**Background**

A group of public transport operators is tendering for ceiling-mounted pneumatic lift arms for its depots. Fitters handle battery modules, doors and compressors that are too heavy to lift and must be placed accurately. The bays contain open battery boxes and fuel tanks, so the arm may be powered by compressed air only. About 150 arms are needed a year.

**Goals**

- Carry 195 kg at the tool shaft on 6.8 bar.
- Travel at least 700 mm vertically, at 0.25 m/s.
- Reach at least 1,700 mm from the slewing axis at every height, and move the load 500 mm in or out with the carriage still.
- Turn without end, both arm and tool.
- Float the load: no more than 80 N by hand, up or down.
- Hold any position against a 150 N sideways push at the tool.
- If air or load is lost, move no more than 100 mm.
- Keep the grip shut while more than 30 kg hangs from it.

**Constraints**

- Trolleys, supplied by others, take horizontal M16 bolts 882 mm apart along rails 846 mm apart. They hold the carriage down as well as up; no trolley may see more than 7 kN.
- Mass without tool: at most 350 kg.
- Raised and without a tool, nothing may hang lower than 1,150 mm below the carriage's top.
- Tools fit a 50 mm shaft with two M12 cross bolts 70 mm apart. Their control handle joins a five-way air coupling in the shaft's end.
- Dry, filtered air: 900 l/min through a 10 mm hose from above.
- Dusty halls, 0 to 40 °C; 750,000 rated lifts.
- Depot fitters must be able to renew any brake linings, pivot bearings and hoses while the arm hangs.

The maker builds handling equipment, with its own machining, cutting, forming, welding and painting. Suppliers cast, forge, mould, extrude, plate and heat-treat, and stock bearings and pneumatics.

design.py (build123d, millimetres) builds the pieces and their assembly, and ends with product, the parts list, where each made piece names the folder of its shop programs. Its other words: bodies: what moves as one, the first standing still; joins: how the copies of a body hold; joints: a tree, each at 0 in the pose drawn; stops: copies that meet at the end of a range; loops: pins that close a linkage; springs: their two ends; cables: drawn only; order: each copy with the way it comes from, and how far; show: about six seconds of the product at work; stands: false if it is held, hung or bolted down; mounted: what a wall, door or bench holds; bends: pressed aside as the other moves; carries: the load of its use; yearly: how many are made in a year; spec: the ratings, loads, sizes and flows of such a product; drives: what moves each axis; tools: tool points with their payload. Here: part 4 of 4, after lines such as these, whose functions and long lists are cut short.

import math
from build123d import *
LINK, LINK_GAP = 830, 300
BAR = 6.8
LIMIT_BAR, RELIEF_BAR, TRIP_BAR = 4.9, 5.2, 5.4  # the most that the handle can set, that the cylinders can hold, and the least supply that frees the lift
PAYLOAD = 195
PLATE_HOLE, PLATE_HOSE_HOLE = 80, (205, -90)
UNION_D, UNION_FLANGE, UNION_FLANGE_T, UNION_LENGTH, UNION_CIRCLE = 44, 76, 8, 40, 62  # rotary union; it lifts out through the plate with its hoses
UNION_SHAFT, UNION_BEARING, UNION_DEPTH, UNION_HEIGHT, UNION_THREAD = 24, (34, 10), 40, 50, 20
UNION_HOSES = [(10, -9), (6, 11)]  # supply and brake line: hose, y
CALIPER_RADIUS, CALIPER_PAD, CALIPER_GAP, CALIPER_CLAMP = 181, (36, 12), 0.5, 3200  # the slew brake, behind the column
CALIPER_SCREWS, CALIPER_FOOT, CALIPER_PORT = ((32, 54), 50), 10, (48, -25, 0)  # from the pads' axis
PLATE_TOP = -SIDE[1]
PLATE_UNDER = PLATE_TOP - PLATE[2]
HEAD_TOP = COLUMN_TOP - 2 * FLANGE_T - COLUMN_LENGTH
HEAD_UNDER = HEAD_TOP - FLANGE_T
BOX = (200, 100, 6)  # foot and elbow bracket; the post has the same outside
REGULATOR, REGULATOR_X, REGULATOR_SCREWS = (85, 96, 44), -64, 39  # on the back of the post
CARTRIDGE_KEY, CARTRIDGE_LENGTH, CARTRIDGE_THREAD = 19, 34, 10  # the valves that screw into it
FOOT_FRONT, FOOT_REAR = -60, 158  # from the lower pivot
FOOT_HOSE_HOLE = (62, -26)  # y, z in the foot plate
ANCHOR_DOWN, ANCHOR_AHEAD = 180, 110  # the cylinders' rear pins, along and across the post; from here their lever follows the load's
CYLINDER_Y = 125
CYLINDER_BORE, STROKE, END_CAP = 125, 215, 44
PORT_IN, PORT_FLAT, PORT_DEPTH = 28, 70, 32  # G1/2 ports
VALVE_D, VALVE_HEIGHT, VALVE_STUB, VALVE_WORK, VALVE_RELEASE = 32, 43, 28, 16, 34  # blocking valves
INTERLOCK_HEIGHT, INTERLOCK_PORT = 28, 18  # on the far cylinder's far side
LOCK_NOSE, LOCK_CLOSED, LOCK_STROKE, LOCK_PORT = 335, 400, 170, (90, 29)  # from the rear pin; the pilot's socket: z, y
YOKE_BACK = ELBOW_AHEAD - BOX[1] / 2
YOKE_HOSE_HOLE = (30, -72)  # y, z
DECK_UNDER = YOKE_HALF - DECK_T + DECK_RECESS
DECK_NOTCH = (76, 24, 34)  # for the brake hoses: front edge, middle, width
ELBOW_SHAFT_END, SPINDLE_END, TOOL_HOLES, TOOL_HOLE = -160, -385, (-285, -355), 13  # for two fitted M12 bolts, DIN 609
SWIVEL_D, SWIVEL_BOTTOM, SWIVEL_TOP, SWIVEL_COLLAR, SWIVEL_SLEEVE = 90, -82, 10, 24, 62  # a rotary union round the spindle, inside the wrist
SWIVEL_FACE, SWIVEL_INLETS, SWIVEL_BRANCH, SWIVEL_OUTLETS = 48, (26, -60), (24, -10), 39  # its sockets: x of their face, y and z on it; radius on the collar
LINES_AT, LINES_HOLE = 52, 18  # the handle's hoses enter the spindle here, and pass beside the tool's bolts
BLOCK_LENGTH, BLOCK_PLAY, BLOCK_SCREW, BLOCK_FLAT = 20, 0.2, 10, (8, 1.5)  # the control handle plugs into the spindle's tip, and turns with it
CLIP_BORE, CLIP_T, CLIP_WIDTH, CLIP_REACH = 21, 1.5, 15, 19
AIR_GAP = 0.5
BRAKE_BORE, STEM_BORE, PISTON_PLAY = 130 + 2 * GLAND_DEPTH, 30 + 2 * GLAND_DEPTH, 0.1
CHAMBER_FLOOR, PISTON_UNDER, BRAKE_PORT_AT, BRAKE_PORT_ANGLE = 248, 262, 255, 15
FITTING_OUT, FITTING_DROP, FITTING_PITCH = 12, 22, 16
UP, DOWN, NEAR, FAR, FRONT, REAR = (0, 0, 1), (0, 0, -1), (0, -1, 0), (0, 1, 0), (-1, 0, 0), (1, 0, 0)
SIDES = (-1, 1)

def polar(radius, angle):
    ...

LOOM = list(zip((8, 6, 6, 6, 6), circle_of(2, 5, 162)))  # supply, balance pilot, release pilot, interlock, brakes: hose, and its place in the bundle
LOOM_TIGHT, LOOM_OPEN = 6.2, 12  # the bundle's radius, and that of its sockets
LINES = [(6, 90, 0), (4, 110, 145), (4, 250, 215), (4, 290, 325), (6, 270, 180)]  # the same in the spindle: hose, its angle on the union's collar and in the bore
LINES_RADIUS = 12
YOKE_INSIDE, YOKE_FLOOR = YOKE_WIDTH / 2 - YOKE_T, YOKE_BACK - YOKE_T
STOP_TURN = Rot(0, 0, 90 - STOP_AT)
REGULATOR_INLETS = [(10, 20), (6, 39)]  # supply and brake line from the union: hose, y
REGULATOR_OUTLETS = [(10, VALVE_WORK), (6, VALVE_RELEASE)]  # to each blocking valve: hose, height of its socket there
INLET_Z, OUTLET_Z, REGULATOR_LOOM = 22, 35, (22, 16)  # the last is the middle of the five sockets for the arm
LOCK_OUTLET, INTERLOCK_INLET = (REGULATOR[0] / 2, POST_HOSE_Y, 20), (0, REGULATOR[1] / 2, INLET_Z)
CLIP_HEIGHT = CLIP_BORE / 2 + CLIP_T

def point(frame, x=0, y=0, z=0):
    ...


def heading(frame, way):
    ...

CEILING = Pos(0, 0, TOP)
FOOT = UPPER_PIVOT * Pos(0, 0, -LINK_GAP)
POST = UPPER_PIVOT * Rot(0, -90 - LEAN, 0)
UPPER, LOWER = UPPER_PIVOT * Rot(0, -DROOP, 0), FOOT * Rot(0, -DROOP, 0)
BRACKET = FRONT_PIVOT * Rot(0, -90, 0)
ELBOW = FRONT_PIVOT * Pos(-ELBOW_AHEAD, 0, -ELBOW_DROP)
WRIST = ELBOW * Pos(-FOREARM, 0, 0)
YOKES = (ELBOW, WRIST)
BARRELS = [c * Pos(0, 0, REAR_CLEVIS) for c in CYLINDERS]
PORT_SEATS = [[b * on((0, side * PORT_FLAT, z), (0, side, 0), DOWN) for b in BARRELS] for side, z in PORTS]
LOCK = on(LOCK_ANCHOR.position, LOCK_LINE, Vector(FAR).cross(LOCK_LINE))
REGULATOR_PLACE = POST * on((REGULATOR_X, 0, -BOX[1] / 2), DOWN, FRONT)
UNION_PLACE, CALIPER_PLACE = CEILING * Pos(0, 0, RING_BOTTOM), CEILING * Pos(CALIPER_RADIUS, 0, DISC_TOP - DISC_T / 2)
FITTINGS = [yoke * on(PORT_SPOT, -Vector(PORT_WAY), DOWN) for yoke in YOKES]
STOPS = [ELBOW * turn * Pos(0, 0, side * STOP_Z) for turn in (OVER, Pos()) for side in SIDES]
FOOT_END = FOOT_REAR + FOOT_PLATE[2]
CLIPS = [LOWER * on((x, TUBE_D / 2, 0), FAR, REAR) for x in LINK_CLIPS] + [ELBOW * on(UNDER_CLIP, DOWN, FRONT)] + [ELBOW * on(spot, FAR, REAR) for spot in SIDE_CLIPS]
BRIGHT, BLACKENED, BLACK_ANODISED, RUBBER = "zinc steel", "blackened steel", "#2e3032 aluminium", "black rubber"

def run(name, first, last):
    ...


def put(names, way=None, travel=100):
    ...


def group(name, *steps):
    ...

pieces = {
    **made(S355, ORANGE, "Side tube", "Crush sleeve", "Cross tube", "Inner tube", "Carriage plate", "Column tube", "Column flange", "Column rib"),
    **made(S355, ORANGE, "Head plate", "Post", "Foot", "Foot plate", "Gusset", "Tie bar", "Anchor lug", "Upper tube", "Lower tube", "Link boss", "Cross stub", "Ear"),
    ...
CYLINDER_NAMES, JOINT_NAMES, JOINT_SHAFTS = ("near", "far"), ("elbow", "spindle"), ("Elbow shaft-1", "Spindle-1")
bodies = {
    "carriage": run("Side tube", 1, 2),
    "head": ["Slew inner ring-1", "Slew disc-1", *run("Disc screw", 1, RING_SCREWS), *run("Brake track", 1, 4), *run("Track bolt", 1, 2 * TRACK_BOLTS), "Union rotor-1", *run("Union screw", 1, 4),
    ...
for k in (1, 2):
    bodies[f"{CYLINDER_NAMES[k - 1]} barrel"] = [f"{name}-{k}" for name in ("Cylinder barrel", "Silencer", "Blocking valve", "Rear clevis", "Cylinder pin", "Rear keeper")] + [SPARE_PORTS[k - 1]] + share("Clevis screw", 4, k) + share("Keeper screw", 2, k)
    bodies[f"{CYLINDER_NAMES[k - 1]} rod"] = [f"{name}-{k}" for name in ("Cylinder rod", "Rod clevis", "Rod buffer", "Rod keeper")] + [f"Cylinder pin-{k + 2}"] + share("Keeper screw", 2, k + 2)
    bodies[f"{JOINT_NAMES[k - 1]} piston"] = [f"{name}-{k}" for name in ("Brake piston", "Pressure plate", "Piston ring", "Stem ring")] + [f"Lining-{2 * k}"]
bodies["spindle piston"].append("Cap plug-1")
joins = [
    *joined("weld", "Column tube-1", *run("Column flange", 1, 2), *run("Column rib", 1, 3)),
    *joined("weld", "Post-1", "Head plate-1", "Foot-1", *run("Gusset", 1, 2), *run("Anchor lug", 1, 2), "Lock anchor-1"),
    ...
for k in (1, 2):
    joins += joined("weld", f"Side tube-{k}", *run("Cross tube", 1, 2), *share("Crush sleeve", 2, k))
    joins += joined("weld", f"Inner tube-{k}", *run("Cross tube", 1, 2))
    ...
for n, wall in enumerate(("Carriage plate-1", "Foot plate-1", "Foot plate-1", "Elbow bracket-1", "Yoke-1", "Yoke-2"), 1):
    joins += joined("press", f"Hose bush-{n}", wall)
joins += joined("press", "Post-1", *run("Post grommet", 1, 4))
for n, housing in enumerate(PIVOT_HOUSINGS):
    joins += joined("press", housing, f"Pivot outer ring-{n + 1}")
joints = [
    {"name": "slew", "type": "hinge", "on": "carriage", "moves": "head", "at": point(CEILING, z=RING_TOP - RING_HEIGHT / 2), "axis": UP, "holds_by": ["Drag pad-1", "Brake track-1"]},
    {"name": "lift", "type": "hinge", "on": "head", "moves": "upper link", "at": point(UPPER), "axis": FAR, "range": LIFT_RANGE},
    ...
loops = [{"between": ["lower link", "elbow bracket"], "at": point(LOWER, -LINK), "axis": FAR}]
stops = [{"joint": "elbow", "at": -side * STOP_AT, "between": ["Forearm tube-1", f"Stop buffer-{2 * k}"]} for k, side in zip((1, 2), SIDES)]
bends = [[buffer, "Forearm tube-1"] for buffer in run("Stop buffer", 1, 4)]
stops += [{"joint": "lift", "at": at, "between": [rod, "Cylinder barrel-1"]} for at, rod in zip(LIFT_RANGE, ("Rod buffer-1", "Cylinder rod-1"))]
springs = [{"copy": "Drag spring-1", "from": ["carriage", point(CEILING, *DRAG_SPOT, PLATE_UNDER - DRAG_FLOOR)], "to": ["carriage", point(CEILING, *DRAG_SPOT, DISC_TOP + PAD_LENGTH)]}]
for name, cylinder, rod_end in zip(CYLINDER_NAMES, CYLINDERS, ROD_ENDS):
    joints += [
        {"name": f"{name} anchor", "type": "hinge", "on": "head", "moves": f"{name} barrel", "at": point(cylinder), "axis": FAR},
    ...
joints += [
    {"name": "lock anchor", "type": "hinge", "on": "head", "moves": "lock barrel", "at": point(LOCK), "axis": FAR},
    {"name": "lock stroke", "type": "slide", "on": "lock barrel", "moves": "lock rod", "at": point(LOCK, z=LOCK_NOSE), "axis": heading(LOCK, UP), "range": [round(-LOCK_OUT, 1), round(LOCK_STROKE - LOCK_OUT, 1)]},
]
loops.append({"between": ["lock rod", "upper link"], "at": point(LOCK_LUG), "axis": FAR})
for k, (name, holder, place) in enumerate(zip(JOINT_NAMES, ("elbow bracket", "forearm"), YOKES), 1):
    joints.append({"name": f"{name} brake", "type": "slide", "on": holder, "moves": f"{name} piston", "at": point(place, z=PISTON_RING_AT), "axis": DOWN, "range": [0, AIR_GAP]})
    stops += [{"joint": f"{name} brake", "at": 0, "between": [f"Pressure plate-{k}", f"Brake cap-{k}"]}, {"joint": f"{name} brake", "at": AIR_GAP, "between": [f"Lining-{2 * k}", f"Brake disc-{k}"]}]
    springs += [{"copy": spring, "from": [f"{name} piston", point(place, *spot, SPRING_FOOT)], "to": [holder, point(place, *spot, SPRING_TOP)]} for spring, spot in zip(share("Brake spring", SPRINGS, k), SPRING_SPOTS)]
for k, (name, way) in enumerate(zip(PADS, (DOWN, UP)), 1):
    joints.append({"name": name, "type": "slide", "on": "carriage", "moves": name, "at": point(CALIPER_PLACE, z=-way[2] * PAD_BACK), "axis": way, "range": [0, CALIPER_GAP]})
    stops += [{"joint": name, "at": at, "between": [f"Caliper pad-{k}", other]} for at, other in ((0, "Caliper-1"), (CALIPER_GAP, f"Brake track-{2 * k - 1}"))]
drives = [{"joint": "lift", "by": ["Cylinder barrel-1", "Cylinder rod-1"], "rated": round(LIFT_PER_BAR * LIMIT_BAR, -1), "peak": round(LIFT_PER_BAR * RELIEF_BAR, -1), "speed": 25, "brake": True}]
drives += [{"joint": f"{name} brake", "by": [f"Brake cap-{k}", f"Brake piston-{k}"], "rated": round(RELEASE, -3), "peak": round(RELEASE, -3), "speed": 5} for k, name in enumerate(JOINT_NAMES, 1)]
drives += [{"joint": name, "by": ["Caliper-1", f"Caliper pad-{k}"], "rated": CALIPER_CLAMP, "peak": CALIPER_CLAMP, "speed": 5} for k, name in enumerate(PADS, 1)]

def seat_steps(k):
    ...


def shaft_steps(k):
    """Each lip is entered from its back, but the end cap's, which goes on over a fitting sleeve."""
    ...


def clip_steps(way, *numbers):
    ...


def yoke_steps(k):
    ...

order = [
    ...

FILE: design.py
    group("forearm", *yoke_steps(2), put("Forearm tube-1", REAR), put("Hub-1", REAR), put("Hose bush-6", FRONT, 200), *seat_steps(2),
          *clip_steps(DOWN, 4), *clip_steps(FAR, 5, 6),
          group("swivel", put(["Swivel body-1", "Swivel stem-1"]), put("Arm sleeve-2", REAR, 20)), put("@swivel", FRONT, 220)),
    *[put(f"Stop buffer-{k}", heading(place * STOP_TURN, FRONT), 200) for k, place in enumerate(STOPS, 1)],
    put("@forearm", FRONT, 200), *shaft_steps(1), put("Hub pin-1", FAR, 90),
    *shaft_steps(2), put("Cap plug-1", UP, 30), put("Swivel screw-1", FAR, 40), put("Handle block-1", DOWN, 40), put("Block screw-1", FAR, 30),
    put("Wrist cover-1", FRONT, 220), put(run("Cover screw", 1, 2), NEAR, 30), put(run("Cover screw", 3, 4), FAR, 30), put(run("Guard screw", 1, 4), DOWN, 30),
]


def via(body, frame, spot, way):
    return [body, point(frame, *spot), heading(frame, way)]


def hose(d, *through, finish=RUBBER):
    return {"d": d, "finish": finish, "through": list(through)}


def reverse(through):
    return [[body, spot, [-v for v in way]] for body, spot, way in through[::-1]]


def from_union(k):
    """Down the column, forward under the head plate, and down the back of the post."""
    (d, y), (_, inlet) = UNION_HOSES[k], REGULATOR_INLETS[k]
    return hose(d, via("head", UNION_PLACE, (0, y, -UNION_LENGTH - 3), DOWN), via("head", CEILING, (-25, inlet, HEAD_TOP + 10), DOWN),
                via("head", CEILING, (-110, inlet, HEAD_UNDER - 30), FRONT), via("head", POST, (60, inlet, -BOX[1] / 2 - INLET_Z), FRONT),
                via("head", REGULATOR_PLACE, (-REGULATOR[0] / 2 - (CARTRIDGE_LENGTH - 7, 3)[k], inlet, INLET_Z), REAR))


def through_post(x, y, z):
    """From an outlet at height z on the regulator, down the post's back and forward through both its walls at x."""
    return [via("head", REGULATOR_PLACE, (REGULATOR[0] / 2 + 3, y, z), REAR), via("head", POST, (x + z, y, -BOX[1] / 2 - z), FRONT),
            *[via("head", POST, (x, y, side * BOX[1] / 2), UP) for side in SIDES]]


def to_valve(k, d, height):
    y = SIDES[k] * (CYLINDER_Y - PORT_FLAT - height)
    return hose(d, *through_post(-ANCHOR_DOWN, y, OUTLET_Z), via(f"{CYLINDER_NAMES[k]} barrel", PORT_SEATS[2][k], (VALVE_STUB - 7, 0, height), FRONT))


def station(body, frame, spot, way, pitch=LOOM_TIGHT):
    """Where the bundle passes: one point for each of its hoses."""
    way = Vector(way).normalized()
    side = (Vector(FAR) - way * way.Y).normalized()
    return [via(body, frame, tuple(Vector(spot) + (side * across + side.cross(way) * up) * pitch), tuple(way)) for _, (across, up) in LOOM]


def through_clip(body, frame, k):
    return station(body, frame, point(frame.inverse() * CLIPS[k], 0, CLIP_REACH, CLIP_HEIGHT), FRONT)


def through_deck(body, k, y):
    """From the k-th cap's fitting down through the upper deck's notch."""
    x, y_out, _ = point(YOKES[k].inverse() * FITTINGS[k], 0, y, FITTING_OUT)
    return [via(body, FITTINGS[k], (FITTING_DROP - 7, y, FITTING_OUT), REAR), via(body, YOKES[k], (x, y_out, DECK_UNDER), DOWN),
            via(body, YOKES[k], (x - 4, DECK_NOTCH[1] + y / 2, (-40, 25)[k]), DOWN)]


def down_spindle(d, outlet, lane):
    """From the union's collar over into the spindle's cross hole, and down the bore to the handle block."""
    (x, y), bend = polar(SWIVEL_OUTLETS, outlet), 18
    side, beside_bolts = math.copysign(1, y), polar(LINES_RADIUS, lane)
    middle = (0.4 * x, side * (SWIVEL_OUTLETS - 2 * bend))
    return hose(d, *[via("spindle", WRIST, (x, y, z), UP) for z in (SWIVEL_COLLAR + 3, LINES_AT - bend)],
                via("spindle", WRIST, (0.45 * x, side * (SWIVEL_OUTLETS - bend), LINES_AT), (-0.02 * x, -side, 0)), via("spindle", WRIST, (*middle, LINES_AT - bend), DOWN),
                via("spindle", WRIST, (*(middle if d > 4 else beside_bolts), -60), DOWN),
                *[via("spindle", WRIST, (*beside_bolts, z), DOWN) for z in (TOOL_HOLES[0] + 40, SPINDLE_END + BLOCK_LENGTH - 7)])


LINK_RUN = [
    station("head", REGULATOR_PLACE, (*REGULATOR_LOOM, REGULATOR[2] + 3), UP, LOOM_OPEN),
    station("head", REGULATOR_PLACE, (REGULATOR_LOOM[0] + 50, REGULATOR_LOOM[1] + 6, REGULATOR[2] + 46), REAR),
    station("head", FOOT, (FOOT_END + 52, FOOT_HOSE_HOLE[0] - 4, 24), DOWN),
    station("head", FOOT, (FOOT_END + 2, *FOOT_HOSE_HOLE), FRONT),
    station("head", FOOT, (FOOT_REAR - 4, *FOOT_HOSE_HOLE), FRONT),
    station("head", FOOT, (0, 55, -31), FRONT),
    station("lower link", LOWER, (-90, 52, -48), FRONT),  # slack for the lift
    *[through_clip("lower link", LOWER, k) for k in range(3)],
    station("lower link", LOWER, (-710, 55, -30), FRONT),  # slack for the lift
    station("elbow bracket", BRACKET, (34 - LINK_GAP, 55, -45), (0.6, 0, 1)),
    station("elbow bracket", ELBOW, (YOKE_BACK + BOX[2] + 3, *YOKE_HOSE_HOLE), FRONT),
    station("elbow bracket", ELBOW, (YOKE_FLOOR, *YOKE_HOSE_HOLE), FRONT),
]
FOREARM_RUN = [
    station("elbow bracket", ELBOW, (48, 50, -72), (-1, 0.8, 0)),
    station("elbow bracket", ELBOW, (-25, 130, -70), FRONT),  # this loop pays out as the forearm swings
    station("forearm", ELBOW, (-75, 72, -66), (-0.2, -1, 0)),
    through_clip("forearm", ELBOW, 3),
    station("forearm", ELBOW, (-200, 42, -59), (-1, 0.2, 0.3)),
    *[through_clip("forearm", ELBOW, k) for k in (4, 5)],
    station("forearm", WRIST, (175, 38, -52), (-1, -0.1, -0.7)),
    *[station("forearm", WRIST, (x, *YOKE_HOSE_HOLE), FRONT) for x in (YOKE_BACK + 3, YOKE_FLOOR)],
    station("forearm", WRIST, (SWIVEL_FACE + 3, *SWIVEL_INLETS), FRONT, LOOM_OPEN),
]
LINK_HOSES, FOREARM_HOSES = list(zip(*LINK_RUN)), list(zip(*FOREARM_RUN))
PLATE_RUN = PLATE_TOP + 28

# The arm has no electrics. Its one rail is dry air at 6.8 bar and 900 l/min, which plugs into the union's top.
#   supply:         union > check valve > regulator's manifold > handle; regulator > relief valve > blocking valves > both cylinders
#   balance pilot:  handle > pilot limiter > regulator's dome; it sets the pressure for the empty or the loaded tool
#   release pilot:  handle > trip valve > blocking valves and lock; without it the lock holds the link, and no air enters or leaves the cylinders
#   interlock:      handle, through a jet > manifold > interlock valve, which vents it while the cylinders hold 0.3 bar more than the empty tool needs;
#                   only pressure in this line lets the grip open
#   brakes:         handle > spindle's cap, elbow's cap > manifold > union > caliper; without it the springs hold all three
# The handle's stop valve vents the release pilot and the brake line, as does a burst in either, or unplugging the handle.
# When the supply fades, the trip valve vents the release pilot while the regulator can still carry the load.
# The lock also shuts by itself, either way, at 1.5 times the lift's speed: a lost load or a burst hose moves the tool some 30 to 60 mm.
# It opens again once the cylinders have taken its load off.
cables = [
    from_union(0), from_union(1),
    *[to_valve(k, *outlet) for outlet in REGULATOR_OUTLETS for k in (0, 1)],
    hose(6, *through_post(12 - ANCHOR_DOWN, *LOCK_OUTLET[1:]), via("lock barrel", LOCK, (0, LOCK_PORT[1], LOCK_PORT[0] - 11), UP)),
    hose(6, via("head", REGULATOR_PLACE * Pos(*INTERLOCK_INLET), (0, 3, 0), FAR), via("head", POST, (-170, 130, -65), (-1, 0.4, 0.15)),
         via("head", POST, (-235, 185, -5), (-0.1, 0.5, 1)), via("head", POST, (-205, CYLINDER_Y + PORT_FLAT + INTERLOCK_PORT, 80), (0.4, 0, 1)),  # slack for the cylinder's swing
         via("far barrel", PORT_SEATS[0][1], (VALVE_STUB - 7, 0, INTERLOCK_PORT), FRONT)),
    *[hose(LOOM[k][0], *LINK_HOSES[k], *FOREARM_HOSES[k]) for k in range(4)],
    hose(6, *LINK_HOSES[4], *reverse(through_deck("elbow bracket", 0, -FITTING_PITCH / 2))),
    hose(6, *through_deck("elbow bracket", 0, FITTING_PITCH / 2), *FOREARM_HOSES[4]),
    hose(6, *through_deck("forearm", 1, 0), via("forearm", WRIST, (SWIVEL_FACE + 3, *SWIVEL_BRANCH), FRONT)),
    *[down_spindle(*line) for line in LINES],
    hose(6, *[via("carriage", UNION_PLACE, (0, -UNION_HOSES[1][1], z), UP) for z in (UNION_HEIGHT - 12, UNION_HEIGHT)], via("carriage", CEILING, (25, -45, PLATE_RUN), (1, -1, 0)),
         via("carriage", CEILING, (PLATE_HOSE_HOLE[0] - 28, PLATE_HOSE_HOLE[1], PLATE_RUN), REAR),
         *[via("carriage", CEILING, (*PLATE_HOSE_HOLE, z), DOWN) for z in (PLATE_TOP, PLATE_UNDER)], via("carriage", CALIPER_PLACE * Pos(*CALIPER_PORT), (0, -3, 0), FAR)),
]

BRAKES_ON = {"elbow brake": AIR_GAP, "spindle brake": AIR_GAP, "upper pad": CALIPER_GAP, "lower pad": CALIPER_GAP}
product = {
    "name": "Ceiling-mounted pneumatic lift arm",
    "yearly": 150,
    "pieces": pieces,
    "bodies": bodies,
    "joins": joins,
    "joints": joints,
    "stops": stops,
    "bends": bends,
    "loops": loops,
    "springs": springs,
    "drives": drives,
    "tools": [{"on": "Spindle-1", "at": point(WRIST, z=SPINDLE_END), "payload_kg": PAYLOAD}],
    "cables": cables,
    "order": order,
    "show": [
        {"move": {"lift": -22, "elbow": 45, "spindle": 90}, "seconds": 1.4},
        {"move": BRAKES_ON, "seconds": 0.2},
        {"move": {"lift": 30}, "seconds": 2.1},
        {"move": dict.fromkeys(BRAKES_ON, 0), "seconds": 0.2},
        {"move": {"lift": 10, "slew": 90, "elbow": -70, "spindle": 180}, "seconds": 1.7},
        {"move": {"lift": 0, "slew": 0, "elbow": 0, "spindle": 0}, "seconds": 1.7},
    ],
    "carries": [{"on": ["Spindle-1"], "newtons": round(PAYLOAD * 9.81)}],
    "stands": False,
    "mounted": run("Side tube", 1, 2),
    "spec": {
        "grams": 255000,
        "loads": [{"in": cap, "bar": BAR} for cap in run("Brake cap", 1, 2)],
        "flows": [
            *[{"of": "air", "bar": RELIEF_BAR, "in": point(seat, VALVE_STUB - 12, 0, VALVE_WORK), "out": point(barrel, z=END_CAP + 10), "bore": 6} for seat, barrel in zip(PORT_SEATS[2], BARRELS)],
            {"of": "air", "bar": BAR, "in": point(FITTINGS[1], FITTING_DROP - 10, 0, FITTING_OUT), "out": point(WRIST, BRAKE_BORE / 2 - 20, 0, BRAKE_PORT_AT), "bore": 3},
        ],
    },
}
